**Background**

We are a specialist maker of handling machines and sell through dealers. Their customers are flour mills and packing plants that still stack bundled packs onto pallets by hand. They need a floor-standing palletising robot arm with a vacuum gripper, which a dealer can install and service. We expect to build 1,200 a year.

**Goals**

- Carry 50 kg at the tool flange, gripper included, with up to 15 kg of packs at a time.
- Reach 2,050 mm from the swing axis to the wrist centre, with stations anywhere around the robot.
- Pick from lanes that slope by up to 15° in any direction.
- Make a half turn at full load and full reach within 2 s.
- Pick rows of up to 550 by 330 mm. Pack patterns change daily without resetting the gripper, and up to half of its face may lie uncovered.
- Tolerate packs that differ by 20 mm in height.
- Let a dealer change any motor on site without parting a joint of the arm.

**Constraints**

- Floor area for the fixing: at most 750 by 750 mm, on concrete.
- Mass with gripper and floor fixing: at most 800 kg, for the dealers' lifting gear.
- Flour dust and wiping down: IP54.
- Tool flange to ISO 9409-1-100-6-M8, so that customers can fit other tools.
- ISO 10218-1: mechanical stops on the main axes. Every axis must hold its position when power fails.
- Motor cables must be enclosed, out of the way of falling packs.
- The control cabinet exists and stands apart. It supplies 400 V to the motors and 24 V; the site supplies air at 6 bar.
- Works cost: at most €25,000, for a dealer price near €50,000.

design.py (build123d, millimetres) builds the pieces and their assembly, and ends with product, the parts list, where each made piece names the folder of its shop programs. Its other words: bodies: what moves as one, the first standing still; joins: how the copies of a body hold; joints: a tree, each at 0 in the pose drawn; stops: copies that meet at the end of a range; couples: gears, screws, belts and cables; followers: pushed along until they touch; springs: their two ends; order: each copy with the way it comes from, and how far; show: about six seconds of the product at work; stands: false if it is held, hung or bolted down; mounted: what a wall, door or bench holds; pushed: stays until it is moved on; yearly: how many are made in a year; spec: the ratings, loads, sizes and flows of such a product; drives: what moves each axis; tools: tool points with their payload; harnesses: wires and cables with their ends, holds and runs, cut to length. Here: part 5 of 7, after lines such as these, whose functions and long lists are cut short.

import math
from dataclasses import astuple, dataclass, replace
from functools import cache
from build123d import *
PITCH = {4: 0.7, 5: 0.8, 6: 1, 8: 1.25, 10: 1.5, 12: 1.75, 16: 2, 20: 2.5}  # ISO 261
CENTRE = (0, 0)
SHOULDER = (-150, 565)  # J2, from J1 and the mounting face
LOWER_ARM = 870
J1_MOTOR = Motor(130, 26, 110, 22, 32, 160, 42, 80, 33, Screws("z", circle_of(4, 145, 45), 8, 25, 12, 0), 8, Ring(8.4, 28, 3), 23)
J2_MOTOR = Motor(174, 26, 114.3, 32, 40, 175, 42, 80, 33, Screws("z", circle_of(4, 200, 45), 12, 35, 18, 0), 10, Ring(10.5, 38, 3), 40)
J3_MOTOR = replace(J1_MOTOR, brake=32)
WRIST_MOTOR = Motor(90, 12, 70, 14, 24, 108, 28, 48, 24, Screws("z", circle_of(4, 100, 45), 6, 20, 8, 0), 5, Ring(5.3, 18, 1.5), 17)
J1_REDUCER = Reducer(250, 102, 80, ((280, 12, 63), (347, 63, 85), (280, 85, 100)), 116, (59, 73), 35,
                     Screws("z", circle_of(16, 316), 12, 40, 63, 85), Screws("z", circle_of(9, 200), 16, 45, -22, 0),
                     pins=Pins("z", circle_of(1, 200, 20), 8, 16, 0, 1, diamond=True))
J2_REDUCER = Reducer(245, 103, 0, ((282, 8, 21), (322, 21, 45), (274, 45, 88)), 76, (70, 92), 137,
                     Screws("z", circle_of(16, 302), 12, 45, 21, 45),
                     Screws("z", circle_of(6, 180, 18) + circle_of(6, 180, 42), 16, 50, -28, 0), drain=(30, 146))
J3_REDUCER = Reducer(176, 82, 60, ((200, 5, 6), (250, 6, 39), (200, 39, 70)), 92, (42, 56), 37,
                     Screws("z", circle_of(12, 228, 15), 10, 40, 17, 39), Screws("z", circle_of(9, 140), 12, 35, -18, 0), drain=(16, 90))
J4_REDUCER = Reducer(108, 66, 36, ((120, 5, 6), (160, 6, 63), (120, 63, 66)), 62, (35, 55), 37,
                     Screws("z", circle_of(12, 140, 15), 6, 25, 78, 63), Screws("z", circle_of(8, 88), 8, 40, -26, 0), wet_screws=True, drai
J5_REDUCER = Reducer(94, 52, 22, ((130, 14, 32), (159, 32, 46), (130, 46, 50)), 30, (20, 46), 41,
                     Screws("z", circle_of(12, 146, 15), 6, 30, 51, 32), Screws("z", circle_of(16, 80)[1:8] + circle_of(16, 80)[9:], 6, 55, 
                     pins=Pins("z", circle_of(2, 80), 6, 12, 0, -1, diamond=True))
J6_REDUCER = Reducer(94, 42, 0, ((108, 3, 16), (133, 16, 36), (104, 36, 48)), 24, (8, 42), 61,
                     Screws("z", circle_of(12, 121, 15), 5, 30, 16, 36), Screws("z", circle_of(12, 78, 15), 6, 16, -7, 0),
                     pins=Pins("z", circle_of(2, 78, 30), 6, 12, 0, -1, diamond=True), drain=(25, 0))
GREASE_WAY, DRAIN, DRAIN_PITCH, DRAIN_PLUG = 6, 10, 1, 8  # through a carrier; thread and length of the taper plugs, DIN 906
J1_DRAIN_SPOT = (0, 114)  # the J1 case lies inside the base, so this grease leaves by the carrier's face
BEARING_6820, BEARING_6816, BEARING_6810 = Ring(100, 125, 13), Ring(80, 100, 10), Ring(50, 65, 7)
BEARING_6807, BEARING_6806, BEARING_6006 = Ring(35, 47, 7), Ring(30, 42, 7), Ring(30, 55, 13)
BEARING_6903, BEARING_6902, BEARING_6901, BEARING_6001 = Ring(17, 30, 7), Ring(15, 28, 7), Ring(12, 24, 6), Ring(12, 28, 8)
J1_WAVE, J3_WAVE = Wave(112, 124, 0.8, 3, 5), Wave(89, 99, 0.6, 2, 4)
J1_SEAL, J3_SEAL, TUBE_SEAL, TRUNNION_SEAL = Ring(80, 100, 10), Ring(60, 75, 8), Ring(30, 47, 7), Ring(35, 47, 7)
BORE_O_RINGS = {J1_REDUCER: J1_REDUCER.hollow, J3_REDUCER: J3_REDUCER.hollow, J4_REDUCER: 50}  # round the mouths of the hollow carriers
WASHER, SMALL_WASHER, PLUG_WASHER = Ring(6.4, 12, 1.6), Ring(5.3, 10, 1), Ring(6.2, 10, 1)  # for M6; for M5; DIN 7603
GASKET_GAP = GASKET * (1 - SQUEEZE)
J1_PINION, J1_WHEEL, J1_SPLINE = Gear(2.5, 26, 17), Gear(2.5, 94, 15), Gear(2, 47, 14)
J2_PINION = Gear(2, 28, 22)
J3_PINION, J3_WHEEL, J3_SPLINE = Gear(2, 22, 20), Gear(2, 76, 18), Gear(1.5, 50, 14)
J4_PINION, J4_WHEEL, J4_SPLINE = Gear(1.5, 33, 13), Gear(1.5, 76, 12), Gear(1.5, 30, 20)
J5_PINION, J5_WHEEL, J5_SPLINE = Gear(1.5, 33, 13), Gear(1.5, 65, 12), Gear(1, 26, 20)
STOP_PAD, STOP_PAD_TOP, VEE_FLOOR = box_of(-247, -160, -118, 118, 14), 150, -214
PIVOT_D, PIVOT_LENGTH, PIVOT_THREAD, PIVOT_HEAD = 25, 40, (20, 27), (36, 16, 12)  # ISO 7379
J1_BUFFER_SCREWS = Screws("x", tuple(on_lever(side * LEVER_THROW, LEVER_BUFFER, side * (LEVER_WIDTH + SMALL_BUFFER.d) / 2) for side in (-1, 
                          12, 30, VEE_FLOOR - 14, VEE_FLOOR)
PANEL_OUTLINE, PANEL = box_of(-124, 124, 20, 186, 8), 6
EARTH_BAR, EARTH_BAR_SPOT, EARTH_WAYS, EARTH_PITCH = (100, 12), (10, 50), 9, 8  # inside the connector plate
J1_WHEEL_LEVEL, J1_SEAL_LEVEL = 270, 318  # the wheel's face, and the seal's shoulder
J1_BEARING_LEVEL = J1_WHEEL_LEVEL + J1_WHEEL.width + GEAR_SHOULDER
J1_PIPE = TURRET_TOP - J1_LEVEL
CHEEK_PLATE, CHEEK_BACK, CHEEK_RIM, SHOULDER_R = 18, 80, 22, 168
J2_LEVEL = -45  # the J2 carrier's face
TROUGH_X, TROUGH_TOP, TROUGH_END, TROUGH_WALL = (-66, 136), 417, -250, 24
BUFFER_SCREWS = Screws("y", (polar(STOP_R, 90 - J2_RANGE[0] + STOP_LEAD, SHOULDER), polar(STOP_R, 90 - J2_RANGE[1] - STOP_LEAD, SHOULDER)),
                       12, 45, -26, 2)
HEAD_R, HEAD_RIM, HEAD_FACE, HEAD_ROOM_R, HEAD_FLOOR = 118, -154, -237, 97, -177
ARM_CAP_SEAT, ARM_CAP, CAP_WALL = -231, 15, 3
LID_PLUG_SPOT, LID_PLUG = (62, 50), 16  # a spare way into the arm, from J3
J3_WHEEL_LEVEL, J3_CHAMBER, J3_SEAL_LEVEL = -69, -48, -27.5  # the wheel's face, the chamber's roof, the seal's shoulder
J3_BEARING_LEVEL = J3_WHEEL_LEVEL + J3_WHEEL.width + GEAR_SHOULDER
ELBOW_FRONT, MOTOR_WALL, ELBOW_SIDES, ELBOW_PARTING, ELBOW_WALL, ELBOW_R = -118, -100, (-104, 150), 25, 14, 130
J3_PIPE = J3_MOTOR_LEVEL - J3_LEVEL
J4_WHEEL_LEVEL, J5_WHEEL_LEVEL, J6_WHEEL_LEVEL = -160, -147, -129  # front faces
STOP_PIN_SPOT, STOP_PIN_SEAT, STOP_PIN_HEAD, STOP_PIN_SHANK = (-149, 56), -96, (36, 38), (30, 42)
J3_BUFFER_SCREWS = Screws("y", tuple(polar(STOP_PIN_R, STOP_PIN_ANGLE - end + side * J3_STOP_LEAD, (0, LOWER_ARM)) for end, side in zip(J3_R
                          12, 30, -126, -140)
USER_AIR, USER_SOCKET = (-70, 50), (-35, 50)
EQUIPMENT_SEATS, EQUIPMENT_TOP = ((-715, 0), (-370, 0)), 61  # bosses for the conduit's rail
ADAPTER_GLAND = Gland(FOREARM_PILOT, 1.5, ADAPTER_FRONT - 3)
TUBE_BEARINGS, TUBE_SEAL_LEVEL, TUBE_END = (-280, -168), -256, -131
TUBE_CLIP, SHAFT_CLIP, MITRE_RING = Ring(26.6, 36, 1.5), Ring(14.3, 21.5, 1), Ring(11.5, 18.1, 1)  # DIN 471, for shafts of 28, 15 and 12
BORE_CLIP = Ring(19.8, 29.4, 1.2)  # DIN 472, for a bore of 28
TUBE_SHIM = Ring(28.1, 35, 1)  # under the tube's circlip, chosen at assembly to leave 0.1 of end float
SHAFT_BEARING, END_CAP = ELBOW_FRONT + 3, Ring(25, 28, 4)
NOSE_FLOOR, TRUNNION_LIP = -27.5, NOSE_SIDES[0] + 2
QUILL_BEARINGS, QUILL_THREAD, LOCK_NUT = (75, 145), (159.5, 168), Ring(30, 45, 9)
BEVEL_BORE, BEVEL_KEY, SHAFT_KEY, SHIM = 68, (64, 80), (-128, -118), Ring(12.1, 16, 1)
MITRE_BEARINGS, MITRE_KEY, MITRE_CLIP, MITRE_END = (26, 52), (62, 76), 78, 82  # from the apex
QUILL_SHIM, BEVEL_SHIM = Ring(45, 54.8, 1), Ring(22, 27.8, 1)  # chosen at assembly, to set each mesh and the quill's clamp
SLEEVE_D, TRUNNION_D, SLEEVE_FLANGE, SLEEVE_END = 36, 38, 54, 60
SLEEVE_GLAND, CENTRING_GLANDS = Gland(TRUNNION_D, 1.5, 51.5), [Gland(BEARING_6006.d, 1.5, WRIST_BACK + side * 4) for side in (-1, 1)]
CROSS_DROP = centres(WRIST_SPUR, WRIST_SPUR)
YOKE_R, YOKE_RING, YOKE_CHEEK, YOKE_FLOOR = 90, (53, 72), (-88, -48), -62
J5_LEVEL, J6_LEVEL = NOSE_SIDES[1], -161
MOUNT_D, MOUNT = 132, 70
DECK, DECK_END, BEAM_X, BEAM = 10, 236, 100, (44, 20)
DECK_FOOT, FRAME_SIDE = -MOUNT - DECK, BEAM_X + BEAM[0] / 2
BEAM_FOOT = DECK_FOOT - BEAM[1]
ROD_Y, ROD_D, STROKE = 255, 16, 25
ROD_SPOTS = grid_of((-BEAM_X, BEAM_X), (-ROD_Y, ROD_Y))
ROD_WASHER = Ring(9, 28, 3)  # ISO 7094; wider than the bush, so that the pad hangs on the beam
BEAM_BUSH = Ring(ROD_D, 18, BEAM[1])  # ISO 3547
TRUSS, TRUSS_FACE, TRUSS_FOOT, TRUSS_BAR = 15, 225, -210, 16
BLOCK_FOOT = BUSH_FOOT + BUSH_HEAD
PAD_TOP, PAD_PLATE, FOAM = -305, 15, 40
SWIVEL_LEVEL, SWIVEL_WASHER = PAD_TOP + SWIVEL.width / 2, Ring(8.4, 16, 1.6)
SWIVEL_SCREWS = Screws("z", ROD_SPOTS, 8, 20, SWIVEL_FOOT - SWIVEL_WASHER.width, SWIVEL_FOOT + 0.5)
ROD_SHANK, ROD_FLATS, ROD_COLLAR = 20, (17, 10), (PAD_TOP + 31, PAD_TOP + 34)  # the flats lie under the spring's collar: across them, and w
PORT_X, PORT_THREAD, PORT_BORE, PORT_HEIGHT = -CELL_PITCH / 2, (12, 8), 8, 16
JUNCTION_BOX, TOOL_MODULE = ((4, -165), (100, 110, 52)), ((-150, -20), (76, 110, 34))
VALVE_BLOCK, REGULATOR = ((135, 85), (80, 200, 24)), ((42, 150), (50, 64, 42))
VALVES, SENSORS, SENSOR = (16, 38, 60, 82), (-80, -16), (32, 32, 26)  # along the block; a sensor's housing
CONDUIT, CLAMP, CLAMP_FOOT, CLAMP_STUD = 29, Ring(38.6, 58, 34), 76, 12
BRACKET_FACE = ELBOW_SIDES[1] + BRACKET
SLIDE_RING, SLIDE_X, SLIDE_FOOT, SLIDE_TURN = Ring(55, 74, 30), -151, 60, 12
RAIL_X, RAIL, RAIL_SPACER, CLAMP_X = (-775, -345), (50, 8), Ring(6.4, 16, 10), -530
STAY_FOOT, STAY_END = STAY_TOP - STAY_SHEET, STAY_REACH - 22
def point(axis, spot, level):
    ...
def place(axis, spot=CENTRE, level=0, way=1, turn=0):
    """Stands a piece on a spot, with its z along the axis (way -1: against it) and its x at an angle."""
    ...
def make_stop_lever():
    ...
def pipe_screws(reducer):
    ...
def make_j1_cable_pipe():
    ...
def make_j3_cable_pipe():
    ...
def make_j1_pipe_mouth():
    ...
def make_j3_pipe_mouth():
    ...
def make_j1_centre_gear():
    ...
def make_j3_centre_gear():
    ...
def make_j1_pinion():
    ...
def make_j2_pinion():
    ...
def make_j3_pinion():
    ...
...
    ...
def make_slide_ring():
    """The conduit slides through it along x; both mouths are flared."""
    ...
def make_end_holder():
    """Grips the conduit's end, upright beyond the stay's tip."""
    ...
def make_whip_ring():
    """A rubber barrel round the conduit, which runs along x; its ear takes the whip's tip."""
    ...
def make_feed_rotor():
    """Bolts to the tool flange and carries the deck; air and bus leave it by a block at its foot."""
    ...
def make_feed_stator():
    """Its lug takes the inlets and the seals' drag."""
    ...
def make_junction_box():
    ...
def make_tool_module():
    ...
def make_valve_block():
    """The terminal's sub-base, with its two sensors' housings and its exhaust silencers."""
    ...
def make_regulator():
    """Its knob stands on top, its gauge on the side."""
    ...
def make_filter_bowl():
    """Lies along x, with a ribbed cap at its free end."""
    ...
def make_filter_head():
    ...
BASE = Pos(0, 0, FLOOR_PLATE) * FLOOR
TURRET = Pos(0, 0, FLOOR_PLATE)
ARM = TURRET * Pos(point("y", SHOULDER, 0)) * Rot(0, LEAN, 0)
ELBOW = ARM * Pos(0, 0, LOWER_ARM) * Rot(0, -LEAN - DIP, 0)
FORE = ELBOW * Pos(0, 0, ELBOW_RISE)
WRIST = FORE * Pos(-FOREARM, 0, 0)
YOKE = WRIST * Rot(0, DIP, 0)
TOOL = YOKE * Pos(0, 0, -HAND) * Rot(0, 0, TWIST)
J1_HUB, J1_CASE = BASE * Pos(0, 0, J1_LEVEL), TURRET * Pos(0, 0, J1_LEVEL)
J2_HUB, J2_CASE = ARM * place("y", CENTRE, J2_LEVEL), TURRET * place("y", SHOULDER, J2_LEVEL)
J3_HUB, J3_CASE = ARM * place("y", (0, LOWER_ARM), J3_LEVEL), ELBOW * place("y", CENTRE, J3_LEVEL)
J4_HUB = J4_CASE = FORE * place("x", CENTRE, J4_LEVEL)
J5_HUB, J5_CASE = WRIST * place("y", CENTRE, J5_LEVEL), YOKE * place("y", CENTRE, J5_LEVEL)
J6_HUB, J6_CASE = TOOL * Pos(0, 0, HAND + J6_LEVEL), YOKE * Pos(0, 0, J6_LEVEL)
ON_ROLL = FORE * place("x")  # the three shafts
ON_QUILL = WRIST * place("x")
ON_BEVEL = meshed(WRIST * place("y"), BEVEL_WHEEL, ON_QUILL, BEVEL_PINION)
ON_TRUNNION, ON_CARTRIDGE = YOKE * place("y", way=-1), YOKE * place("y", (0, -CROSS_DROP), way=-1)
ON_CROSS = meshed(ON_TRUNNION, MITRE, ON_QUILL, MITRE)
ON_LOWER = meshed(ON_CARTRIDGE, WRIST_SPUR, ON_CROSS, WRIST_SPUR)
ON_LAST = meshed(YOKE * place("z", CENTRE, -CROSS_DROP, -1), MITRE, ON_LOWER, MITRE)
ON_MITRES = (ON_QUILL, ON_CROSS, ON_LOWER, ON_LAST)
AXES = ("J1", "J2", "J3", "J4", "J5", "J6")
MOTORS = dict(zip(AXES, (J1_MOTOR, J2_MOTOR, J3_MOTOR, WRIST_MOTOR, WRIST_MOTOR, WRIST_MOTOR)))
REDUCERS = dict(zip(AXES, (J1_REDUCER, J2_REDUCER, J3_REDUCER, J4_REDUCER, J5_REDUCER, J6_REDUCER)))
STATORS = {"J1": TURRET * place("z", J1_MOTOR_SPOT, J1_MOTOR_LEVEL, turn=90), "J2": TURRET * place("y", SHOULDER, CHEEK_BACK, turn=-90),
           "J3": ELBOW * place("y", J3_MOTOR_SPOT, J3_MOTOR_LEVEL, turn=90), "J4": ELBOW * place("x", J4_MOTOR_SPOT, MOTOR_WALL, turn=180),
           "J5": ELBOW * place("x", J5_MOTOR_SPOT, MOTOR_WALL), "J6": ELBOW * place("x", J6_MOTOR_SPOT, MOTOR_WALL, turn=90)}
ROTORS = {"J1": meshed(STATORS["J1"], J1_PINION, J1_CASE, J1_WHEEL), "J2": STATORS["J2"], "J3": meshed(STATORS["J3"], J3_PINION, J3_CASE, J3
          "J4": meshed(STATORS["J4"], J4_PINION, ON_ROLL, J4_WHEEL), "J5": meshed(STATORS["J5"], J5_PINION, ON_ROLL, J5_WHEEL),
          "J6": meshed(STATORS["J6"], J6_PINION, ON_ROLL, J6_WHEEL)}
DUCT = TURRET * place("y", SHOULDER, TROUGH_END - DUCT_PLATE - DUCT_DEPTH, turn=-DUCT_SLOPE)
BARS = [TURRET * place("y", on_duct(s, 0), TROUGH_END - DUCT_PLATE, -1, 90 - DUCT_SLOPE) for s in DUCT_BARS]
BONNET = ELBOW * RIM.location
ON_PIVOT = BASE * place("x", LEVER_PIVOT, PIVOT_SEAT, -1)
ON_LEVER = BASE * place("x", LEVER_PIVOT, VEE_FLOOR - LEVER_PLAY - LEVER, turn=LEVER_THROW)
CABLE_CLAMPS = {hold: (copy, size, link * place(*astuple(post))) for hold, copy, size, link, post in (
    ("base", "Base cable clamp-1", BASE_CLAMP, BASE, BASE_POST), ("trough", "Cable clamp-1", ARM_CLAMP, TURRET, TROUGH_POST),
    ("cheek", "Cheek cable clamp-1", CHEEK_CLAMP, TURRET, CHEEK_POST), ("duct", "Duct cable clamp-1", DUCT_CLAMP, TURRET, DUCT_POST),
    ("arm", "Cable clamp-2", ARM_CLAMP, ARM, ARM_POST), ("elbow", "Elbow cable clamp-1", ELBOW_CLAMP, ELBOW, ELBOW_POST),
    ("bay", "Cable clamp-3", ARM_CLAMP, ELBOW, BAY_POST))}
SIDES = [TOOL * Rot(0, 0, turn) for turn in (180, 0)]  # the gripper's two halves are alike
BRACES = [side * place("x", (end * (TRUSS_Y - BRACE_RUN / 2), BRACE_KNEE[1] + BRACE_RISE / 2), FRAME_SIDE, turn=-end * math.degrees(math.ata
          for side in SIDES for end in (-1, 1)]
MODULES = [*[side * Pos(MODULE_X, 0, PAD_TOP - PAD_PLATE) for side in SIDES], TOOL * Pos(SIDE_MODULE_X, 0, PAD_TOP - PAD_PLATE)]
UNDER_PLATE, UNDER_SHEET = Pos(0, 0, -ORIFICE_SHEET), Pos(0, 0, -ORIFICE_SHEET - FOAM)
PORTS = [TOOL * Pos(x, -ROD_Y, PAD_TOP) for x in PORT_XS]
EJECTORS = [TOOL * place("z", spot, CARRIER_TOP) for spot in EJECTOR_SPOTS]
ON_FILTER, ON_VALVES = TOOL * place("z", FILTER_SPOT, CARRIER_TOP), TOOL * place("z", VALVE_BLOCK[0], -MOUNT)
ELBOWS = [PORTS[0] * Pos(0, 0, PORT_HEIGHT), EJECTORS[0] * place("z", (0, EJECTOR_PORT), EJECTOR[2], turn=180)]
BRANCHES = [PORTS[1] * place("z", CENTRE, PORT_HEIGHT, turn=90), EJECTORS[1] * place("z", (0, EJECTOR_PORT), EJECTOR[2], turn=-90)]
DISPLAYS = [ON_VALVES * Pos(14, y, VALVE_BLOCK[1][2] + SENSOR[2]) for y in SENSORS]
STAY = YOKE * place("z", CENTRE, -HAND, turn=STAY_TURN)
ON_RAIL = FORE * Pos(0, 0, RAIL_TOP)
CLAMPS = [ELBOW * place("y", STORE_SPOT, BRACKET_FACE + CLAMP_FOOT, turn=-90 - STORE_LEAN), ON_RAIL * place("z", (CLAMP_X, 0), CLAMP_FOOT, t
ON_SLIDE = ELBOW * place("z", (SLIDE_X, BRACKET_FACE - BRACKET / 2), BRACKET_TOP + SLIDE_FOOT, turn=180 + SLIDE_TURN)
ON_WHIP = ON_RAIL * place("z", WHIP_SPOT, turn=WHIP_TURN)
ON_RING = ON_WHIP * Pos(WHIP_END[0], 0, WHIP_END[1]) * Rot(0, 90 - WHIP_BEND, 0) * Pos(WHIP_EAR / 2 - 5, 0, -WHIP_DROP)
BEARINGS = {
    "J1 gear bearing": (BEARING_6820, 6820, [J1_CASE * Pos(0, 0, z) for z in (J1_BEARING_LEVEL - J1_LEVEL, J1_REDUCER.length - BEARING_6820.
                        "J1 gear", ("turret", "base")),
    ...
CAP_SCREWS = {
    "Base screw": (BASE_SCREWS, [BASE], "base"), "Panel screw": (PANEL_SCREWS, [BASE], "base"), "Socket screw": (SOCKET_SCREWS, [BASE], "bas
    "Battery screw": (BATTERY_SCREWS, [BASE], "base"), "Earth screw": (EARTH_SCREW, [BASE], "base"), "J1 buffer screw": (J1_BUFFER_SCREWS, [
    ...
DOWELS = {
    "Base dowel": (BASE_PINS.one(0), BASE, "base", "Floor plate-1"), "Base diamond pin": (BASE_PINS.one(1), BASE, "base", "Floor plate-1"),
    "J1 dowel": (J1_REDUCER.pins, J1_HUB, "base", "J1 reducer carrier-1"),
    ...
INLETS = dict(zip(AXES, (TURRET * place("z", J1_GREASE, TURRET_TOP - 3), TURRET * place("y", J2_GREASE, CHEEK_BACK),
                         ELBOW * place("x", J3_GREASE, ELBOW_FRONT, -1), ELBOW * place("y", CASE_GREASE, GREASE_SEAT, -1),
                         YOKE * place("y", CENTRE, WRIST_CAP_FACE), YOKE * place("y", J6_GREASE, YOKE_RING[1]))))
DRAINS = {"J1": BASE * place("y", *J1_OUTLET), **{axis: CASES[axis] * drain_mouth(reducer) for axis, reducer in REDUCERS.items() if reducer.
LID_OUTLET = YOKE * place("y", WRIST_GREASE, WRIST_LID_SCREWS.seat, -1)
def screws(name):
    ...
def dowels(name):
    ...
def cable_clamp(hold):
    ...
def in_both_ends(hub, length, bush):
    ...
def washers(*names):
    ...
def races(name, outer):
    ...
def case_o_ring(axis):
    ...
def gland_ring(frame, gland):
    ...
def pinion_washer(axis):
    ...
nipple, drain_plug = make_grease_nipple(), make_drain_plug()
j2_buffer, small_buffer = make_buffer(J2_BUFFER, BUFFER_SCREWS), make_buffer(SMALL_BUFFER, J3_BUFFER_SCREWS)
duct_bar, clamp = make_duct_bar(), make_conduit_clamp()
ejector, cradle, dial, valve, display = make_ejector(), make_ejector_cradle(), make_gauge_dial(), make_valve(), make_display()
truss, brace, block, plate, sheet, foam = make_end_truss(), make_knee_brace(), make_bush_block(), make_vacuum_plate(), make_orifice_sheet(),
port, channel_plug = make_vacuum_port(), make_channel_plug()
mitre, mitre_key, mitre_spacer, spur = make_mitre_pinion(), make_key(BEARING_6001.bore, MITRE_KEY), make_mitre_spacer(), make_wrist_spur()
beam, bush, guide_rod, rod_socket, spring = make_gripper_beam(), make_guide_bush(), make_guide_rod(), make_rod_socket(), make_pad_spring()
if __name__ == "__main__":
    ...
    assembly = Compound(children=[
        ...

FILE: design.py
        cable_clamp("duct"),  # Duct cable clamp-1
        cable_clamp("elbow"),  # Elbow cable clamp-1
        *[cable_clamp(hold) for hold in ("trough", "arm", "bay")],  # Cable clamp
        ON_LEVER * make_stop_lever(),  # Stop lever-1
        ON_PIVOT * make_lever_pivot(),  # Lever pivot-1
        *[BASE * place("x", spot, VEE_FLOOR, -1) * small_buffer for spot in J1_BUFFER_SCREWS.spots],  # J1 buffer
        J1_HUB * Pos(*J1_DRAIN_SPOT) * make_o_ring(GREASE_WAY),  # J1 drain O-ring-1
        J1_HUB * make_j1_cable_pipe(),  # J1 cable pipe-1
        *in_both_ends(J1_HUB, J1_PIPE, make_j1_pipe_mouth()),  # J1 pipe mouth
        J1_HUB * make_o_ring(BORE_O_RINGS[J1_REDUCER]),  # J1 bore O-ring-1
        J1_HUB * make_reducer_carrier(J1_REDUCER, BEARING_6820),  # J1 reducer carrier-1
        J1_CASE * make_reducer_case(J1_REDUCER),  # J1 reducer case-1
        J1_CASE * make_reducer_input(J1_REDUCER, J1_SPLINE),  # J1 reducer input-1
        J1_CASE * make_j1_centre_gear(),  # J1 centre gear-1
        TURRET * place("z", CENTRE, J1_SEAL_LEVEL, -1) * make_seal(J1_SEAL),  # J1 pipe seal-1
        TURRET * place("z", CENTRE, J1_BEARING_LEVEL + BEARING_6820.width + J1_WAVE.gap, -1) * make_wave_washer(J1_WAVE),  # J1 wave washer-1
        TURRET * make_turret(),  # Turret-1
        TURRET * make_motor_hood(),  # Motor hood-1
        *washers("Hood screw"),  # Hood washer
        TURRET * Pos(0, 0, TROUGH_TOP) * make_trough_lid(),  # Trough lid-1
        TURRET * place("y", CENTRE, TROUGH_END, -1) * make_duct_plate(),  # Duct plate-1
        DUCT * make_duct_cover(),  # Duct cover-1
        *[bar * duct_bar for bar in BARS],  # Duct bar
        TURRET * place("y", SHOULDER, TROUGH_END) * make_cable_guide(),  # Cable guide-1
        *[TURRET * place("y", spot, BUFFER_SCREWS.face, -1) * j2_buffer for spot in BUFFER_SCREWS.spots],  # J2 buffer
        J2_HUB * make_reducer_carrier(J2_REDUCER),  # J2 reducer carrier-1
        J2_CASE * make_reducer_case(J2_REDUCER),  # J2 reducer case-1
        ROTORS["J2"] * Pos(0, 0, J2_LEVEL - CHEEK_BACK) * make_reducer_input(J2_REDUCER, J2_PINION),  # J2 reducer input-1
        ARM * make_lower_arm(),  # Lower arm-1
        ARM * place("y", (0, LOWER_ARM), HEAD_FACE, -1) * make_head_lid(),  # Head lid-1
        ARM * place("y", (0, LOWER_ARM), HEAD_FACE, -1) * Pos(*LID_PLUG_SPOT) * make_lid_plug(),  # Lid plug-1
        ARM * make_arm_cap(),  # Arm cap-1
        *washers("Arm cap screw"),  # Arm cap washer
        ARM * place("y", CENTRE, ARM_CAP_SEAT, -1) * make_tie_bracket(),  # Tie bracket-1
        *[ARM * place("y", spot, J3_BUFFER_SCREWS.face) * small_buffer for spot in J3_BUFFER_SCREWS.spots],  # J3 buffer
        J3_HUB * make_j3_cable_pipe(),  # J3 cable pipe-1
        *in_both_ends(J3_HUB, J3_PIPE, make_j3_pipe_mouth()),  # J3 pipe mouth
        J3_HUB * make_o_ring(BORE_O_RINGS[J3_REDUCER]),  # J3 bore O-ring-1
        J3_HUB * make_reducer_carrier(J3_REDUCER, BEARING_6816),  # J3 reducer carrier-1
        J3_CASE * make_reducer_case(J3_REDUCER),  # J3 reducer case-1
        J3_CASE * make_reducer_input(J3_REDUCER, J3_SPLINE),  # J3 reducer input-1
        J3_CASE * make_j3_centre_gear(),  # J3 centre gear-1
        ELBOW * place("y", CENTRE, J3_SEAL_LEVEL, -1) * make_seal(J3_SEAL),  # J3 pipe seal-1
        ELBOW * place("y", CENTRE, J3_BEARING_LEVEL + BEARING_6816.width + J3_WAVE.gap, -1) * make_wave_washer(J3_WAVE),  # J3 wave washer-1
        ELBOW * make_elbow_housing(),  # Elbow housing-1
        BONNET * make_elbow_bonnet(),  # Elbow bonnet-1
        ELBOW * make_hatch_cap(),  # Hatch cap-1
        *washers("Hatch screw"),  # Hatch washer
        *washers("Bonnet screw"),  # Bonnet washer
        ELBOW * place("y", USER_AIR, ELBOW_SIDES[1]) * make_union(ELBOW_WALL),  # Air outlet-1
        ELBOW * place("y", USER_SOCKET, ELBOW_SIDES[1]) * make_tool_socket(),  # Tool socket-1
        ELBOW * make_gear_case(),  # Gear case-1
        ELBOW * place("y", STOP_PIN_SPOT, STOP_PIN_SEAT, -1) * make_stop_pin(),  # Stop pin-1
        J4_HUB * make_reducer_carrier(J4_REDUCER),  # J4 reducer carrier-1
        J4_CASE * make_reducer_case(J4_REDUCER),  # J4 reducer case-1
        J4_CASE * make_reducer_input(J4_REDUCER, J4_SPLINE),  # J4 reducer input-1
        ON_ROLL * make_j4_gear_shaft(),  # J4 gear shaft-1
        ON_ROLL * make_j5_wheel(),  # J5 wheel-1
        ON_ROLL * Pos(0, 0, J5_WHEEL_LEVEL + J5_WHEEL.width + 0.05) * make_circlip(TUBE_CLIP),  # Tube circlip-1
        ON_ROLL * Pos(0, 0, J5_WHEEL_LEVEL + J5_WHEEL.width - TUBE_SHIM.width) * make_ring(TUBE_SHIM),  # Tube shim-1
        ON_ROLL * Pos(0, 0, SHAFT_BEARING - BORE_CLIP.width - 0.05) * make_bore_circlip(BORE_CLIP),  # Bore circlip-1
        ON_ROLL * Pos(0, 0, SHAFT_BEARING + BEARING_6902.width + 0.05) * make_circlip(SHAFT_CLIP),  # Shaft circlip-1
        ON_ROLL * Pos(0, 0, MOTOR_WALL - 0.5) * make_end_cap(),  # End cap-1
        ON_ROLL * make_j6_wheel(),  # J6 wheel-1
        ON_ROLL * make_key(BEARING_6902.bore, SHAFT_KEY),  # Shaft key-1
        ON_ROLL * make_j5_drive_tube(),  # J5 drive tube-1
        ON_ROLL * make_j6_drive_shaft(),  # J6 drive shaft-1
        ON_ROLL * Pos(0, 0, TUBE_SEAL_LEVEL) * make_seal(TUBE_SEAL),  # Tube seal-1
        ON_ROLL * make_forearm_adapter(),  # Forearm adapter-1
        gland_ring(ON_ROLL, ADAPTER_GLAND),  # Adapter O-ring-1
        J4_HUB * make_o_ring(BORE_O_RINGS[J4_REDUCER]),  # J4 bore O-ring-1
        FORE * make_forearm(),  # Forearm-1
        WRIST * make_wrist_body(),  # Wrist body-1
        ON_ROLL * make_spline_sleeve(),  # Spline sleeve-1
        ON_QUILL * make_j5_bevel_pinion(),  # J5 bevel pinion-1
        ON_QUILL * Pos(0, 0, QUILL_BEARINGS[0] + BEARING_6006.width) * make_inner_spacer(),  # Inner spacer-1
        ON_QUILL * Pos(0, 0, QUILL_BEARINGS[0] + BEARING_6006.width) * make_outer_spacer(),  # Outer spacer-1
        ON_QUILL * make_centring_ring(),  # Centring ring-1
        *[ON_QUILL * Pos(0, 0, x) * make_ring(QUILL_SHIM) for x in (QUILL_BEARINGS[0] - QUILL_SHIM.width, QUILL_BEARINGS[1] + BEARING_6006.width)],  # Quill shim
        *[gland_ring(ON_QUILL, gland) for gland in CENTRING_GLANDS],  # Wrist O-ring
        ON_QUILL * Pos(0, 0, QUILL_BEARINGS[1] + BEARING_6006.width) * make_lock_nut(),  # Lock nut-1
        ON_BEVEL * make_j5_bevel_wheel(),  # J5 bevel wheel-1
        ON_BEVEL * Pos(0, 0, J5_LEVEL - 3 + BEARING_6902.width) * make_ring(BEVEL_SHIM),  # Bevel shim-1
        ON_BEVEL * make_key(BEARING_6902.bore, BEVEL_KEY),  # Bevel key-1
        J5_HUB * make_reducer_carrier(J5_REDUCER, BEARING_6902),  # J5 reducer carrier-1
        J5_CASE * make_reducer_case(J5_REDUCER),  # J5 reducer case-1
        ON_BEVEL * Pos(0, 0, J5_LEVEL) * make_reducer_input(J5_REDUCER, BEARING_6902.bore),  # J5 reducer input-1
        ON_QUILL * make_splined_mitre(),  # Splined mitre-1
        *[spot * mitre for spot in ON_MITRES[1:]],  # Mitre pinion
        *[spot * Pos(0, 0, MITRE_BEARINGS[0] - SHIM.width) * make_ring(SHIM) for spot in ON_MITRES],  # Mitre shim
        *[spot * mitre_key for spot in ON_MITRES[1:]],  # Mitre key
        *[spot * Pos(0, 0, MITRE_BEARINGS[0] + BEARING_6001.width) * mitre_spacer for spot in (ON_CROSS, ON_LOWER)],  # Mitre spacer
        *[spot * spur for spot in (ON_CROSS, ON_LOWER)],  # Wrist spur
        *[spot * Pos(0, 0, SLEEVE_END) * make_ring(SHIM) for spot in (ON_CROSS, ON_LOWER)],  # Shim
        *[spot * Pos(0, 0, MITRE_CLIP + 0.05) * make_circlip(MITRE_RING) for spot in (ON_CROSS, ON_LOWER)],  # Mitre circlip
        ON_TRUNNION * make_trunnion_sleeve(),  # Trunnion sleeve-1
        gland_ring(ON_TRUNNION, SLEEVE_GLAND),  # Sleeve O-ring-1
        WRIST * place("y", CENTRE, TRUNNION_LIP) * make_seal(TRUNNION_SEAL),  # Trunnion seal-1
        ON_CARTRIDGE * make_mitre_cartridge(),  # Mitre cartridge-1
        YOKE * make_wrist_yoke(),  # Wrist yoke-1
        YOKE * place("y", CENTRE, YOKE_CHEEK[0], -1) * make_lid_gasket(),  # Lid gasket-1
        YOKE * place("y", CENTRE, YOKE_CHEEK[0] - GASKET_GAP, -1) * make_wrist_lid(),  # Wrist lid-1
        YOKE * place("y") * make_wrist_cap(),  # Wrist cap-1
        J6_HUB * make_reducer_carrier(J6_REDUCER),  # J6 reducer carrier-1
        J6_CASE * make_reducer_case(J6_REDUCER),  # J6 reducer case-1
        ON_LAST * place("z", CENTRE, -CROSS_DROP - J6_LEVEL, -1) * make_reducer_input(J6_REDUCER, BEARING_6001.bore),  # J6 reducer input-1
        TOOL * make_tool_flange(),  # Tool flange-1
        TOOL * make_feed_rotor(),  # Feed-through rotor-1
        STAY * make_feed_stator(),  # Feed-through stator-1
        TOOL * Pos(0, 0, DECK_FOOT) * make_gripper_deck(),  # Gripper deck-1
        *[side * Pos(BEAM_X, 0, BEAM_FOOT) * beam for side in SIDES],  # Gripper beam
        *[TOOL * place("z", spot, BEAM_FOOT) * make_ring(BEAM_BUSH) for spot in ROD_SPOTS],  # Beam bush
        *[side * place("y", CENTRE, TRUSS_FACE, -1) * truss for side in SIDES],  # End truss
        *[spot * brace for spot in BRACES],  # Knee brace
        *[TOOL * place("z", (x, y), BLOCK_FOOT, turn=180 * (y < 0)) * block for x, y in ROD_SPOTS],  # Bush block
        *[TOOL * place("z", spot) * bush for spot in ROD_SPOTS],  # Guide bush
        *[TOOL * place("z", spot) * guide_rod for spot in ROD_SPOTS],  # Guide rod
        *[TOOL * place("z", spot, DECK_FOOT) * make_ring(ROD_WASHER) for spot in ROD_SPOTS],  # Rod washer
        *[TOOL * place("z", spot) * rod_socket for spot in ROD_SPOTS],  # Rod socket
        *[TOOL * place("z", spot, SWIVEL_LEVEL) * make_swivel_ring(outer=False) for spot in ROD_SPOTS],  # Swivel inner ring
        *[TOOL * place("z", spot, SWIVEL_LEVEL) * make_swivel_ring(outer=True) for spot in ROD_SPOTS],  # Swivel outer ring
        *[TOOL * place("z", spot, SWIVEL_SCREWS.seat) * make_ring(SWIVEL_WASHER) for spot in ROD_SPOTS],  # Swivel washer
        *[TOOL * place("z", spot, ROD_COLLAR[1]) * spring for spot in ROD_SPOTS],  # Pad spring
        *[module * plate for module in MODULES[:2]],  # Vacuum plate
        *[module * UNDER_PLATE * sheet for module in MODULES[:2]],  # Orifice sheet
        *[module * UNDER_SHEET * foam for module in MODULES[:2]],  # Foam pad
        MODULES[2] * make_side_plate(),  # Side plate-1
        MODULES[2] * UNDER_PLATE * make_side_sheet(),  # Side sheet-1
        MODULES[2] * UNDER_SHEET * make_side_foam(),  # Side foam-1
        TOOL * Pos(0, 0, PAD_TOP) * make_pad_carrier(),  # Pad carrier-1
        *[spot * Pos(0, 2 * ROD_Y, 0) * channel_plug for spot in PORTS],  # Channel plug
        *[spot * port for spot in PORTS[:2]],  # Vacuum port
        *[spot * make_fitting(0) for spot in ELBOWS],  # Hose elbow
        *[spot * make_fitting(0, 90) for spot in BRANCHES],  # Hose branch
        PORTS[2] * make_fitting(),  # Hose union-1
        *[spot * ejector for spot in EJECTORS],  # Ejector
        *[spot * cradle for spot in EJECTORS],  # Ejector cradle
        *[spot * dial for spot in EJECTORS],  # Gauge dial
        ON_FILTER * make_filter_head(),  # Filter head-1
        ON_FILTER * make_filter_bowl(),  # Filter bowl-1
        TOOL * place("z", JUNCTION_BOX[0], -MOUNT) * make_junction_box(),  # Junction box-1
        TOOL * place("z", TOOL_MODULE[0], -MOUNT) * make_tool_module(),  # Vacuum switch-1
        ON_VALVES * make_valve_block(),  # Valve block-1
        *[ON_VALVES * Pos(0, y, VALVE_BLOCK[1][2]) * valve for y in VALVES],  # Valve
        DISPLAYS[0] * display,  # Supply display-1
        DISPLAYS[1] * display,  # Blow-off display-1
        TOOL * place("z", REGULATOR[0], -MOUNT) * make_regulator(),  # Air regulator-1
        ELBOW * place("y", CENTRE, BRACKET_FACE, -1) * make_store_bracket(),  # Store bracket-1
        ON_SLIDE * make_slide_ring(),  # Slide ring-1
        *[spot * clamp for spot in CLAMPS],  # Conduit clamp
        *[FORE * place("z", spot, EQUIPMENT_TOP) * make_ring(RAIL_SPACER) for spot in EQUIPMENT_SEATS],  # Rail spacer
        ON_RAIL * make_conduit_rail(),  # Conduit rail-1
        ON_WHIP * make_whip_gland(),  # Whip gland-1
        ON_WHIP * make_conduit_whip(),  # Conduit whip-1
        ON_RING * make_whip_ring(),  # Whip ring-1
        STAY * Pos(0, 0, STAY_FOOT) * make_conduit_stay(),  # Conduit stay-1
        STAY * make_end_holder(),  # End holder-1
        *[inlet * nipple for inlet in INLETS.values()],  # Grease nipple
        *[mouth * Pos(0, 0, -1) * drain_plug for mouth in DRAINS.values()],  # Drain plug
        LID_OUTLET * make_ring(PLUG_WASHER),  # Grease washer-1
        LID_OUTLET * Pos(0, 0, PLUG_WASHER.width) * make_screw(6, 8),  # Grease plug-1
        *dowels("Base dowel"),  # Base dowel
        *dowels("Base diamond pin"),  # Base diamond pin
        *dowels("J1 dowel"),  # J1 dowel
        *dowels("Dowel"),  # Dowel
        *dowels("Case diamond pin"),  # Case diamond pin
        *dowels("Forearm dowel"),  # Forearm dowel
        *dowels("Wrist dowel"),  # Wrist dowel
        *dowels("J5 dowel"),  # J5 dowel
        *dowels("J6 dowel"),  # J6 dowel
        *dowels("Flange dowel"),  # Flange dowel
        *dowels("Deck dowel"),  # Deck dowel
        *dowels("Deck diamond pin"),  # Deck diamond pin
        STATORS["J1"] * make_motor_stator(J1_MOTOR),  # J1 motor stator-1
        STATORS["J1"] * make_motor_brake(J1_MOTOR),  # J1 motor brake-1
        STATORS["J1"] * make_motor_encoder(J1_MOTOR),  # J1 motor encoder-1
        ROTORS["J1"] * make_motor_rotor(J1_MOTOR),  # J1 motor rotor-1
        STATORS["J1"] * make_o_ring(J1_MOTOR.pilot),  # J1 motor O-ring-1
        pinion_washer("J1"),  # J1 pinion washer-1
        STATORS["J2"] * make_motor_stator(J2_MOTOR),  # J2 motor stator-1
        STATORS["J2"] * make_motor_brake(J2_MOTOR),  # J2 motor brake-1
        STATORS["J2"] * make_motor_encoder(J2_MOTOR),  # J2 motor encoder-1
        ROTORS["J2"] * make_motor_rotor(J2_MOTOR),  # J2 motor rotor-1
        STATORS["J2"] * make_o_ring(J2_MOTOR.pilot),  # J2 motor O-ring-1
        pinion_washer("J2"),  # J2 pinion washer-1
        STATORS["J3"] * make_motor_stator(J3_MOTOR),  # J3 motor stator-1
        STATORS["J3"] * make_motor_brake(J3_MOTOR),  # J3 motor brake-1
        STATORS["J3"] * make_motor_encoder(J3_MOTOR),  # J3 motor encoder-1
        ROTORS["J3"] * make_motor_rotor(J3_MOTOR),  # J3 motor rotor-1
        STATORS["J3"] * make_o_ring(J3_MOTOR.pilot),  # J3 motor O-ring-1
        pinion_washer("J3"),  # J3 pinion washer-1
        *[STATORS[axis] * make_motor_stator(WRIST_MOTOR) for axis in AXES[3:]],  # Wrist motor stator
        *[STATORS[axis] * make_motor_brake(WRIST_MOTOR) for axis in AXES[3:]],  # Wrist motor brake
        *[STATORS[axis] * make_motor_encoder(WRIST_MOTOR) for axis in AXES[3:]],  # Wrist motor encoder
        *[ROTORS[axis] * make_motor_rotor(WRIST_MOTOR) for axis in AXES[3:]],  # Wrist motor rotor
        *[STATORS[axis] * make_o_ring(WRIST_MOTOR.pilot) for axis in AXES[3:]],  # Wrist motor O-ring
        *[pinion_washer(axis) for axis in AXES[3:]],  # Wrist pinion washer
        ROTORS["J1"] * make_j1_pinion(),  # J1 pinion-1
        ROTORS["J2"] * make_j2_pinion(),  # J2 pinion-1
        ROTORS["J3"] * make_j3_pinion(),  # J3 pinion-1
        ROTORS["J4"] * make_j4_pinion(),  # J4 pinion-1

        ROTORS["J5"] * make_j5_pinion(),  # J5 pinion-1
        ROTORS["J6"] * make_j6_pinion(),  # J6 pinion-1
        case_o_ring("J1"),  # J1 reducer O-ring-1
        case_o_ring("J2"),  # J2 reducer O-ring-1
        case_o_ring("J3"),  # J3 reducer O-ring-1
        case_o_ring("J4"),  # J4 reducer O-ring-1
        case_o_ring("J5"),  # J5 reducer O-ring-1
        case_o_ring("J6"),  # J6 reducer O-ring-1
        *races("J1 gear bearing", outer=False),  # J1 gear bearing inner ring
        *races("J1 gear bearing", outer=True),  # J1 gear bearing outer ring
        *races("J3 gear bearing", outer=False),  # J3 gear bearing inner ring
        *races("J3 gear bearing", outer=True),  # J3 gear bearing outer ring
        *races("J4 gear bearing", outer=False),  # J4 gear bearing inner ring
        *races("J4 gear bearing", outer=True),  # J4 gear bearing outer ring
        *races("Tube bearing", outer=False),  # Tube bearing inner ring
        *races("Tube bearing", outer=True),  # Tube bearing outer ring
        *races("Shaft bearing", outer=False),  # Shaft bearing inner ring
        *races("Shaft bearing", outer=True),  # Shaft bearing outer ring
        *races("Steady bearing", outer=False),  # Steady bearing inner ring
        *races("Steady bearing", outer=True),  # Steady bearing outer ring
        *races("Quill bearing", outer=False),  # Quill bearing inner ring
        *races("Quill bearing", outer=True),  # Quill bearing outer ring
        *races("Bevel bearing", outer=False),  # Bevel bearing inner ring
        *races("Bevel bearing", outer=True),  # Bevel bearing outer ring
        *races("Trunnion bearing", outer=False),  # Trunnion bearing inner ring
        *races("Trunnion bearing", outer=True),  # Trunnion bearing outer ring
        *races("Inner mitre bearing", outer=False),  # Inner mitre bearing inner ring
        *races("Inner mitre bearing", outer=True),  # Inner mitre bearing outer ring
        *races("Tail bearing", outer=False),  # Tail bearing inner ring
        *races("Tail bearing", outer=True),  # Tail bearing outer ring
        *races("Cross mitre bearing", outer=False),  # Cross mitre bearing inner ring
        *races("Cross mitre bearing", outer=True),  # Cross mitre bearing outer ring
        *races("Lower mitre bearing", outer=False),  # Lower mitre bearing inner ring
        *races("Lower mitre bearing", outer=True),  # Lower mitre bearing outer ring
        *races("Last mitre bearing", outer=False),  # Last mitre bearing inner ring
        *races("Last mitre bearing", outer=True),  # Last mitre bearing outer ring
        *screws("Base screw"),  # Base screw
        *screws("Panel screw"),  # Panel screw
        *screws("Socket screw"),  # Socket screw
        *screws("Battery screw"),  # Battery screw
        *screws("Earth screw"),  # Earth screw
        *screws("J1 buffer screw"),  # J1 buffer screw
        *screws("Earth bar screw"),  # Earth bar screw
        *screws("Base clamp screw"),  # Base clamp screw
        *screws("Turret clamp screw"),  # Turret clamp screw
        *screws("Cheek clamp screw"),  # Cheek clamp screw
        *screws("Duct clamp screw"),  # Duct clamp screw
        *screws("Arm clamp screw"),  # Arm clamp screw
        *screws("Elbow clamp screw"),  # Elbow clamp screw
        *screws("J1 pipe screw"),  # J1 pipe screw
        *screws("J3 pipe screw"),  # J3 pipe screw
        *screws("J1 hub screw"),  # J1 hub screw
        *screws("J2 hub screw"),  # J2 hub screw
        *screws("J3 hub screw"),  # J3 hub screw
        *screws("J4 hub screw"),  # J4 hub screw
        *screws("J5 hub screw"),  # J5 hub screw
        *screws("J6 hub screw"),  # J6 hub screw
        *screws("J1 case screw"),  # J1 case screw
        *screws("J2 case screw"),  # J2 case screw
        *screws("J3 case screw"),  # J3 case screw
        *screws("J4 case screw"),  # J4 case screw
        *screws("J5 case screw"),  # J5 case screw
        *screws("J6 case screw"),  # J6 case screw
        *screws("J1 motor screw"),  # J1 motor screw
        *screws("J2 motor screw"),  # J2 motor screw
        *screws("J3 motor screw"),  # J3 motor screw
        *screws("J1 pinion screw"),  # J1 pinion screw
        *screws("J2 pinion screw"),  # J2 pinion screw
        *screws("J3 pinion screw"),  # J3 pinion screw
        *screws("J4 pinion screw"),  # J4 pinion screw
        *screws("J5 pinion screw"),  # J5 pinion screw
        *screws("J6 pinion screw"),  # J6 pinion screw
        *screws("Wrist motor screw"),  # Wrist motor screw
        *screws("Buffer screw"),  # Buffer screw
        *screws("Hood screw"),  # Hood screw
        *screws("Trough screw"),  # Trough screw
        *screws("Duct screw"),  # Duct screw
        *screws("Bar screw"),  # Bar screw
        *screws("Guide screw"),  # Guide screw
        *screws("Duct upper screw"),  # Duct upper screw
        *screws("Duct lower screw"),  # Duct lower screw
        *screws("Arm cap screw"),  # Arm cap screw
        *screws("Head lid screw"),  # Head lid screw
        *screws("Bracket screw"),  # Bracket screw
        *screws("Arm earth screw"),  # Arm earth screw
        *screws("J3 buffer screw"),  # J3 buffer screw
        *screws("Hatch screw"),  # Hatch screw
        *screws("Gear case screw"),  # Gear case screw
        *screws("Bonnet screw"),  # Bonnet screw
        *screws("Rail screw"),  # Rail screw
        *screws("Forearm screw"),  # Forearm screw
        *screws("Wrist screw"),  # Wrist screw
        *screws("Sleeve screw"),  # Sleeve screw
        *screws("Wrist lid screw"),  # Wrist lid screw
        *screws("Mount screw"),  # Mount screw
        *screws("Deck screw"),  # Deck screw
        *screws("Beam screw"),  # Beam screw
        *screws("Unit screw"),  # Unit screw
        *screws("Store screw"),  # Store screw
        *screws("Stay screw"),  # Stay screw
        *screws("Stator screw"),  # Stator screw
        *screws("Holder screw"),  # Holder screw
        *screws("Rod screw"),  # Rod screw
        *screws("Swivel screw"),  # Swivel screw
        *screws("Rod socket screw"),  # Rod socket screw
        *screws("Truss screw"),  # Truss screw
        *screws("Brace screw"),  # Brace screw
        *screws("Block screw"),  # Block screw
        *screws("Carrier screw"),  # Carrier screw
        *screws("Ejector screw"),  # Ejector screw
        *screws("Filter screw"),  # Filter screw
    ])


# ================================================================ the product
YELLOW, BLACK, GREEN, ZINC, GROUND, ALUMINIUM = "#f5c800 paint", "#1c1c1e paint", "#3f8a2c foam", "zinc steel", "ground steel", "aluminium"
GEAR_STEEL, SHEET, LIGHT_BAR, LIGHT_CAST = "case-hardening steel 16MnCr5", "steel DC01", "aluminium 6061-T6", "aluminium A356"
X, Y, Z = Vector(1, 0, 0), Vector(0, 1, 0), Vector(0, 0, 1)


def at(frame, *spot):
    return [round(v, 3) for v in (frame * Pos(*(spot or (0, 0, 0)))).position]


def way(frame, direction=Z):
    return [round(v, 6) for v in (frame * Pos(direction)).position - frame.position]


def several(name, count):
    return [f"{name}-{k + 1}" for k in range(count)]


def thread(size, start, end, male=False, pitch=None):
    return {"male": male, "d": size, "pitch": pitch or PITCH[size], "from": list(start), "to": list(end)}


def threads_for(*patterns):
    return [thread(p.size, point(p.axis, s, p.face), point(p.axis, s, p.thread_end)) for p in patterns for s in p.spots]


def bought(name, grams, finish=ZINC, material="steel", **more):
    return {"bought": name, "grams": grams, "finish": finish, "material": material, **more}


MADE = {
    "Floor plate": ("mild steel S235", "#333436 paint"), "Base": ("cast iron", BLACK), "Connector plate": (SHEET, ZINC),
    "J1 cable pipe": ("steel C45", GROUND), "J3 cable pipe": ("steel C45", GROUND),
    **{name: (GEAR_STEEL, GROUND) for name in ("J1 centre gear", "J3 centre gear", *[f"{j} pinion" for j in AXES], "J4 gear shaft", "J5 wheel", "J6 wheel",
                                               "J5 bevel pinion", "J5 bevel wheel", "Splined mitre", "Mitre pinion", "Wrist spur")},
    **{name: ("ductile iron", YELLOW) for name in ("Turret", "Lower arm", "Wrist body", "Wrist yoke")},
    **{name: (LIGHT_CAST, YELLOW) for name in ("Elbow housing", "Gear case", "Forearm")},
    **{name: ("ABS", "#f5c800 plastic") for name in ("Motor hood", "Arm cap", "Elbow bonnet")}, "Hatch cap": ("PC-ABS", "#f5c800 plastic"),
    **{name: (SHEET, YELLOW) for name in ("Trough lid", "Duct plate", "Duct cover", "Head lid", "Wrist lid")},
    "Duct bar": (LIGHT_BAR, ALUMINIUM), "Cable guide": (LIGHT_BAR, YELLOW), "Tie bracket": (SHEET, ZINC),
    **{name: ("alloy steel 42CrMo4", "steel") for name in ("J5 drive tube", "J6 drive shaft", "Spline sleeve")},
    **{name: ("steel C45", "steel") for name in ("Trunnion sleeve", "Mitre cartridge", "Mitre spacer", "Inner spacer", "Outer spacer", "Centring ring")},
    "Forearm adapter": ("steel C45", YELLOW), "Wrist cap": (LIGHT_BAR, YELLOW), "Tool flange": ("steel C45", "blackened steel"),
    **{name: (LIGHT_BAR, ALUMINIUM) for name in ("Conduit stay", "Gripper deck", "Gripper beam", "Vacuum plate", "Store bracket")},
    "Guide bush": ("brass C360", "brass"), "Rod socket": ("brass C360", "brass"), "Guide rod": ("stainless steel 303", "stainless steel"),
    "Pad spring": ("stainless steel 304", "stainless steel"), "Foam pad": ("foam", GREEN),
    "Conduit rail": (LIGHT_BAR, "#3a3a3c paint"), "Conduit whip": ("spring steel", "blackened steel"),
    "J1 pipe mouth": ("PA6", "black plastic"), "Orifice sheet": ("aluminium 5052-H32", ALUMINIUM),
    "Lid gasket": ("rubber NBR", "black rubber"), "Stop lever": ("structural steel S355", ZINC), "Stop pin": ("alloy steel 42CrMo4", "blackened steel"),
    "J3 pipe mouth": ("PA6", "black plastic"), "Side foam": ("foam", GREEN), "Side sheet": ("aluminium 5052-H32", ALUMINIUM),
    **{name: (LIGHT_BAR, ALUMINIUM) for name in ("Side plate", "End truss", "Knee brace", "Bush block")}, "Pad carrier": (LIGHT_BAR, "#3a3a3c paint"),
}
pieces = {name: {"folder": name.lower().replace(" ", "_"), "material": material, "finish": finish} for name, (material, finish) in MADE.items()}
pieces["Conduit whip"]["flexible"] = True

# kW, rated N m, top rpm; grams of stator, rotor, brake and encoder
MOTOR_DATA = {"J1": (3, 14, 4000, 9500, 3000, 2000, 300), "J2": (5, 32, 4000, 16000, 6300, 3700, 300),
              "J3": (3, 14, 4000, 9500, 3000, 1700, 300), "Wrist": (1, 4, 5000, 2700, 850, 800, 150)}
for name, (power, torque, rpm, *grams) in MOTOR_DATA.items():
    motor = MOTORS.get(name, WRIST_MOTOR)
    label = f"AC servo motor 400 V {power} kW {torque} N m, up to {rpm} rpm, IP67, with shaft seal, 24 V brake and absolute encoder"
    pieces[f"{name} motor stator"] = bought(label, grams[0], BLACK)
    pieces[f"{name} motor rotor"] = bought(label, grams[1], GROUND, threads=threads_for(end_screw(motor)))
    pieces[f"{name} motor brake"] = bought(label, grams[2], "dark grey paint")
    pieces[f"{name} motor encoder"] = bought(label, grams[3], "#c0281e plastic", "PBT")
    pieces[f"{name} motor O-ring"] = bought("O-ring {} x {} NBR".format(*o_ring_size(motor.pilot)), 2, "black rubber", "rubber NBR")
    pieces[f"{name} pinion washer"] = bought(f"hardened washer {motor.washer.bore} x {motor.washer.d} x {motor.washer.width}",
                                             round(0.0056 * motor.washer.d ** 2 * motor.washer.width, 1))

# rated torque and allowed tilting moment, N m; grams of case, carrier and first stage
REDUCER_DATA = {"J1": (1960, 8820, 13500, 33200, 390), "J2": (3700, 7050, 11100, 33800, 360), "J3": (1176, 3920, 7300, 12700, 240),
                "J4": (265, 1660, 4300, 3300, 200), "J5": (412, 980, 2350, 2600, 105), "J6": (245, 780, 1600, 2100, 85)}
for axis, (torque, moment, *grams) in REDUCER_DATA.items():
    reducer = REDUCERS[axis]
    label = f"cycloidal reducer {reducer.case[1][0]}, {reducer.ratio} to 1, {torque} N m, with lip seal and main bearings for a tilting moment of {moment} N m"
    into_hub = [reducer.hub_screws] * (axis != "J5") + [pipe_screws(reducer)] * (axis in ("J1", "J3"))
    outlet = [thread(DRAIN, at(drain_mouth(reducer)), at(drain_mouth(reducer), 0, 0, -DRAIN_PLUG - 3), pitch=DRAIN_PITCH)] if reducer.drain else []
    pieces[f"{axis} reducer case"] = bought(label, grams[0], BLACK, threads=threads_for(*[reducer.case_screws] * (axis == "J4")) + outlet)
    pieces[f"{axis} reducer carrier"] = bought(label, grams[1], "blackened steel", threads=threads_for(*into_hub))
    pieces[f"{axis} reducer input"] = bought(label, grams[2], GROUND)
    pieces[f"{axis} reducer O-ring"] = bought("O-ring {} x {} NBR".format(*o_ring_size(reducer.sealed)), 4, "black rubber", "rubber NBR")

for name, (ring, number, *_) in BEARINGS.items():
    grams = 0.002 * (ring.d ** 2 - ring.bore ** 2) * ring.width
    for side in ("inner", "outer"):
        pieces[f"{name} {side} ring"] = bought(f"ball bearing {number} C3, {ring.bore} x {ring.d} x {ring.width}", round(grams), GROUND, "bearing steel")
for name, ring in (("J1 pipe seal", J1_SEAL), ("J3 pipe seal", J3_SEAL), ("Tube seal", TUBE_SEAL), ("Trunnion seal", TRUNNION_SEAL)):
    pieces[name] = bought(f"rotary shaft seal {ring.bore} x {ring.d} x {ring.width}, type A, nbr", round(ring.d * ring.width / 17), "black rubber", "rubber")
for axis, wave, grams in (("J1", J1_WAVE, 14), ("J3", J3_WAVE, 7)):
    pieces[f"{axis} wave washer"] = bought(f"bearing preload wave washer {wave.bore} x {wave.d} x {wave.sheet}, {wave.waves} waves, {wave.free} high when free",
                                           grams, "blackened steel", "spring steel", flexible=True)
for axis in ("J1", "J3", "J4"):
    pieces[f"{axis} bore O-ring"] = bought("O-ring {} x {} NBR".format(*o_ring_size(BORE_O_RINGS[REDUCERS[axis]])), 1, "black rubber", "rubber NBR")
for name, gland in (("Adapter O-ring", ADAPTER_GLAND), ("Wrist O-ring", CENTRING_GLANDS[0]), ("Sleeve O-ring", SLEEVE_GLAND)):
    pieces[name] = bought(f"O-ring {math.floor(gland.groove.bore)} x {gland.cord} NBR", 0.5, "black rubber", "rubber NBR")
pieces["J1 drain O-ring"] = bought("O-ring {} x {} NBR".format(*o_ring_size(GREASE_WAY)), 0.1, "black rubber", "rubber NBR")
# The gear case and the J5 carrier seat metal to metal, with a film of anaerobic flange sealant that is not drawn
# Every screw and stud goes in with threadlocker. Those whose tapped holes open into grease have a sealing coat as well.
SEAL_BOLTS = ("J2 motor screw", "Wrist motor screw", "Sleeve screw")
pieces |= {name: {"bought": f"ISO{10642 if pattern.countersunk else 4762} M{pattern.size}x{pattern.length}" + " with sealing coat" * (name in SEAL_BOLTS),
                  "finish": "blackened steel"} for name, (pattern, *_) in CAP_SCREWS.items()}
pieces |= {name: bought(f"diamond locating pin {pins.d} x {pins.length} with p6 shank, hardened and ground", round(0.005 * pins.d ** 2 * pins.length, 1), GROUND)
           if pins.diamond else {"bought": f"ISO2338 {pins.d}x{pins.length}"} for name, (pins, *_) in DOWELS.items()}
pieces |= {copy[:-2]: bought(f"hinged cable clamp {bore}, rubber-lined, on a pillar with a two-hole foot, {height} high", 30 + bore + height)
           for copy, (bore, height), _ in CABLE_CLAMPS.values()}
pieces |= {name: bought(f"shim ring {ring.bore:.0f} x {ring.d:.0f}, chosen from 0.6 to 1.4 thick", grams, "steel")
           for name, ring, grams in (("Quill shim", QUILL_SHIM, 6), ("Bevel shim", BEVEL_SHIM, 1.8), ("Mitre shim", SHIM, 0.7), ("Shim", SHIM, 0.7),
                                     ("Tube shim", TUBE_SHIM, 2.7))}
PLASTIC_COVERS = ("Hood", "Arm cap", "Hatch", "Bonnet")
pieces |= {f"{name} washer": {"bought": f"ISO7089 M{CAP_SCREWS[f'{name} screw'][0].size}"} for name in PLASTIC_COVERS}
PORT_STUD = thread(PORT_THREAD[0], (0, 0, 0), (0, 0, -PORT_THREAD[1]), True)
FEED_UNIT = "rotary feed-through for flange ISO 9409-1-100-6-M8, endless, one air way 8 mm 10 bar and five slip rings 2 A for fieldbus, M12 sockets"
EJECTOR_UNIT = "multi-stage vacuum ejector with check valve, blow-off port, gauge and silencer, 6 bar"
FILTER_UNIT = "vacuum filter 350 litres a minute, two inlets and one outlet for 12 mm hose"
VALVE_UNIT = "fieldbus valve terminal with four bistable solenoid valves 24 V 1 W and two pressure sensors"
pieces |= {
    "Grease plug": {"bought": "ISO4762 M6x8", "finish": "blackened steel"},
    "Grease washer": bought("copper washer DIN 7603 A 6 x 10 x 1", 0.4, "copper", "copper"),
    "Earth lock washer": bought("serrated lock washer DIN 6798 A M6", 0.5, ZINC, "spring steel"),
    "Rod washer": bought("extra large washer ISO7094 M8, 28 x 3", 13), "Swivel washer": {"bought": "ISO7089 M8"},
    **{f"Swivel {side} ring": bought("spherical plain bearing GE 12 C, PTFE-lined, 12 x 22 x 10", 8, GROUND, "bearing steel") for side in ("inner", "outer")},
    "Grease nipple": bought("grease nipple M6, DIN 71412 A", 3, threads=[thread(6, (0, 0, 0), (0, 0, -5), True)]),
    "Drain plug": bought("taper plug DIN 906 M10 x 1", 4, threads=[thread(DRAIN, (0, 0, 0), (0, 0, -DRAIN_PLUG), True, DRAIN_PITCH)]),
    "Channel plug": bought("brass blanking plug M12, with collar and sealing coat", 22, "brass", "brass", threads=[PORT_STUD]),
    "Vacuum port": bought("brass port adaptor with strainer, M12 outside and inside, with sealing coat", 95, "brass", "brass",
                          threads=[PORT_STUD, thread(PORT_THREAD[0], (0, 0, PORT_HEIGHT), (0, 0, PORT_HEIGHT - PORT_THREAD[1] - 2))]),
    **{f"Hose {kind}": bought(f"push-in stud {kind} for 12 mm hose, swivelling, M12 with sealing coat", grams, "#e8e8e4 plastic", "PBT", threads=[PORT_STUD])
       for kind, grams in (("elbow", 22), ("branch", 28), ("union", 18))},
    "Beam bush": bought("wrapped plain bush ISO 3547, PTFE-lined, 16 x 18 x 20", 8, "steel"),
    "Lever pivot": bought("shoulder screw ISO 7379 25 x 40, M20", 335, "blackened steel",
                          threads=[thread(PIVOT_THREAD[0], (0, 0, 0), (0, 0, -PIVOT_THREAD[1]), True)]),
    "Power socket": bought("heavy-duty bulkhead connector 24B, IP65 with potted back, 500 V: six-place frame with leading earth contact, two modules 2 x 70 A, "
                           "two modules 3 x 40 A + 4 x 10 A, one double module 20 x 16 A", 420, "grey paint", "aluminium"),
    "Earth bar": bought(f"earth terminal bar, {EARTH_WAYS} ways for 0.75 to 10 mm2", 110, "brass", "brass"),
    "Signal socket": bought("heavy-duty bulkhead connector 10B, IP65 with potted back, crimp insert, 250 V 10 A", 260, "grey paint", "aluminium"),
    "Battery box": bought("sealed panel battery box with four D cells, 6 V, and a 1 A fuse", 700, "black plastic", "ABS"),
    "Air inlet": bought("push-in bulkhead union, 8 mm hose, M16 x 1", 30, "nickel", "brass", threads=[thread(16, (0, 0, 0), (0, 0, -PANEL - 7), True, 1)]),
    "Air outlet": bought("push-in bulkhead union, 8 mm hose, M16 x 1, long", 40, "nickel", "brass", threads=[thread(16, (0, 0, 0), (0, 0, -ELBOW_WALL - 7), True, 1)]),
    "Tool socket": bought("M12 feed-through socket, 5 poles, M16 x 1", 35, "nickel", "brass", threads=[thread(16, (0, 0, 0), (0, 0, -ELBOW_WALL - 3), True, 1)]),
    "J2 buffer": bought("stop buffer 60 x 40, polyurethane on a steel bush", 220, "black plastic"),
    **{f"{axis} buffer": bought("stop buffer 40 x 30, polyurethane on a steel bush", 130, "black plastic") for axis in ("J1", "J3")},
    "Lid plug": bought("closed rubber grommet 16, for 3 mm sheet", 2, "black rubber", "rubber NBR"),
    "Tube circlip": bought("shaft circlip DIN 471 28 x 1.5, groove 26.6 x 1.6", 2.7, "blackened steel", "spring steel", flexible=True),
    "Shaft circlip": bought("shaft circlip DIN 471 15 x 1, groove 14.3 x 1.1", 0.7, "blackened steel", "spring steel", flexible=True),
    "Bore circlip": bought("bore circlip DIN 472 28 x 1.2, groove 29.4 x 1.3", 1.8, "blackened steel", "spring steel", flexible=True),
    "End cap": bought("sealing end cap 28 x 4, nbr on steel", 6, "black rubber", "rubber"),
    "Mitre circlip": bought("shaft circlip DIN 471 12 x 1, groove 11.5 x 1.1", 0.5, "blackened steel", "spring steel", flexible=True),
    "Shaft key": bought("parallel key DIN 6885 A 5 x 5 x 10", 2, "steel"), "Bevel key": bought("parallel key DIN 6885 A 5 x 5 x 16", 3, "steel"),
    "Mitre key": bought("parallel key DIN 6885 A 4 x 4 x 14", 2, "steel"),
    "Lock nut": bought("self-locking bearing nut KMK 6, M30 x 1.5", 55, "steel", threads=[thread(LOCK_NUT.bore, (0, 0, 0), (0, 0, LOCK_NUT.width), pitch=1.5)]),
    "Conduit clamp": bought(f"swivel holder for size {CONDUIT} conduit, M8 stud", 100, "black plastic", "PA6",
                            threads=[thread(8, (0, 0, -CLAMP_FOOT), (0, 0, -CLAMP_FOOT - CLAMP_STUD), True)]),
    "Slide ring": bought(f"sliding holder with flared mouths for size {CONDUIT} conduit, M8 stud", 95, "black plastic", "PA6",
                         threads=[thread(8, (0, 0, -SLIDE_FOOT), (0, 0, -SLIDE_FOOT - CLAMP_STUD), True)]),
    "End holder": bought(f"swivel end holder for size {CONDUIT} conduit, with a two-hole foot", 75, "black plastic", "PA6"),
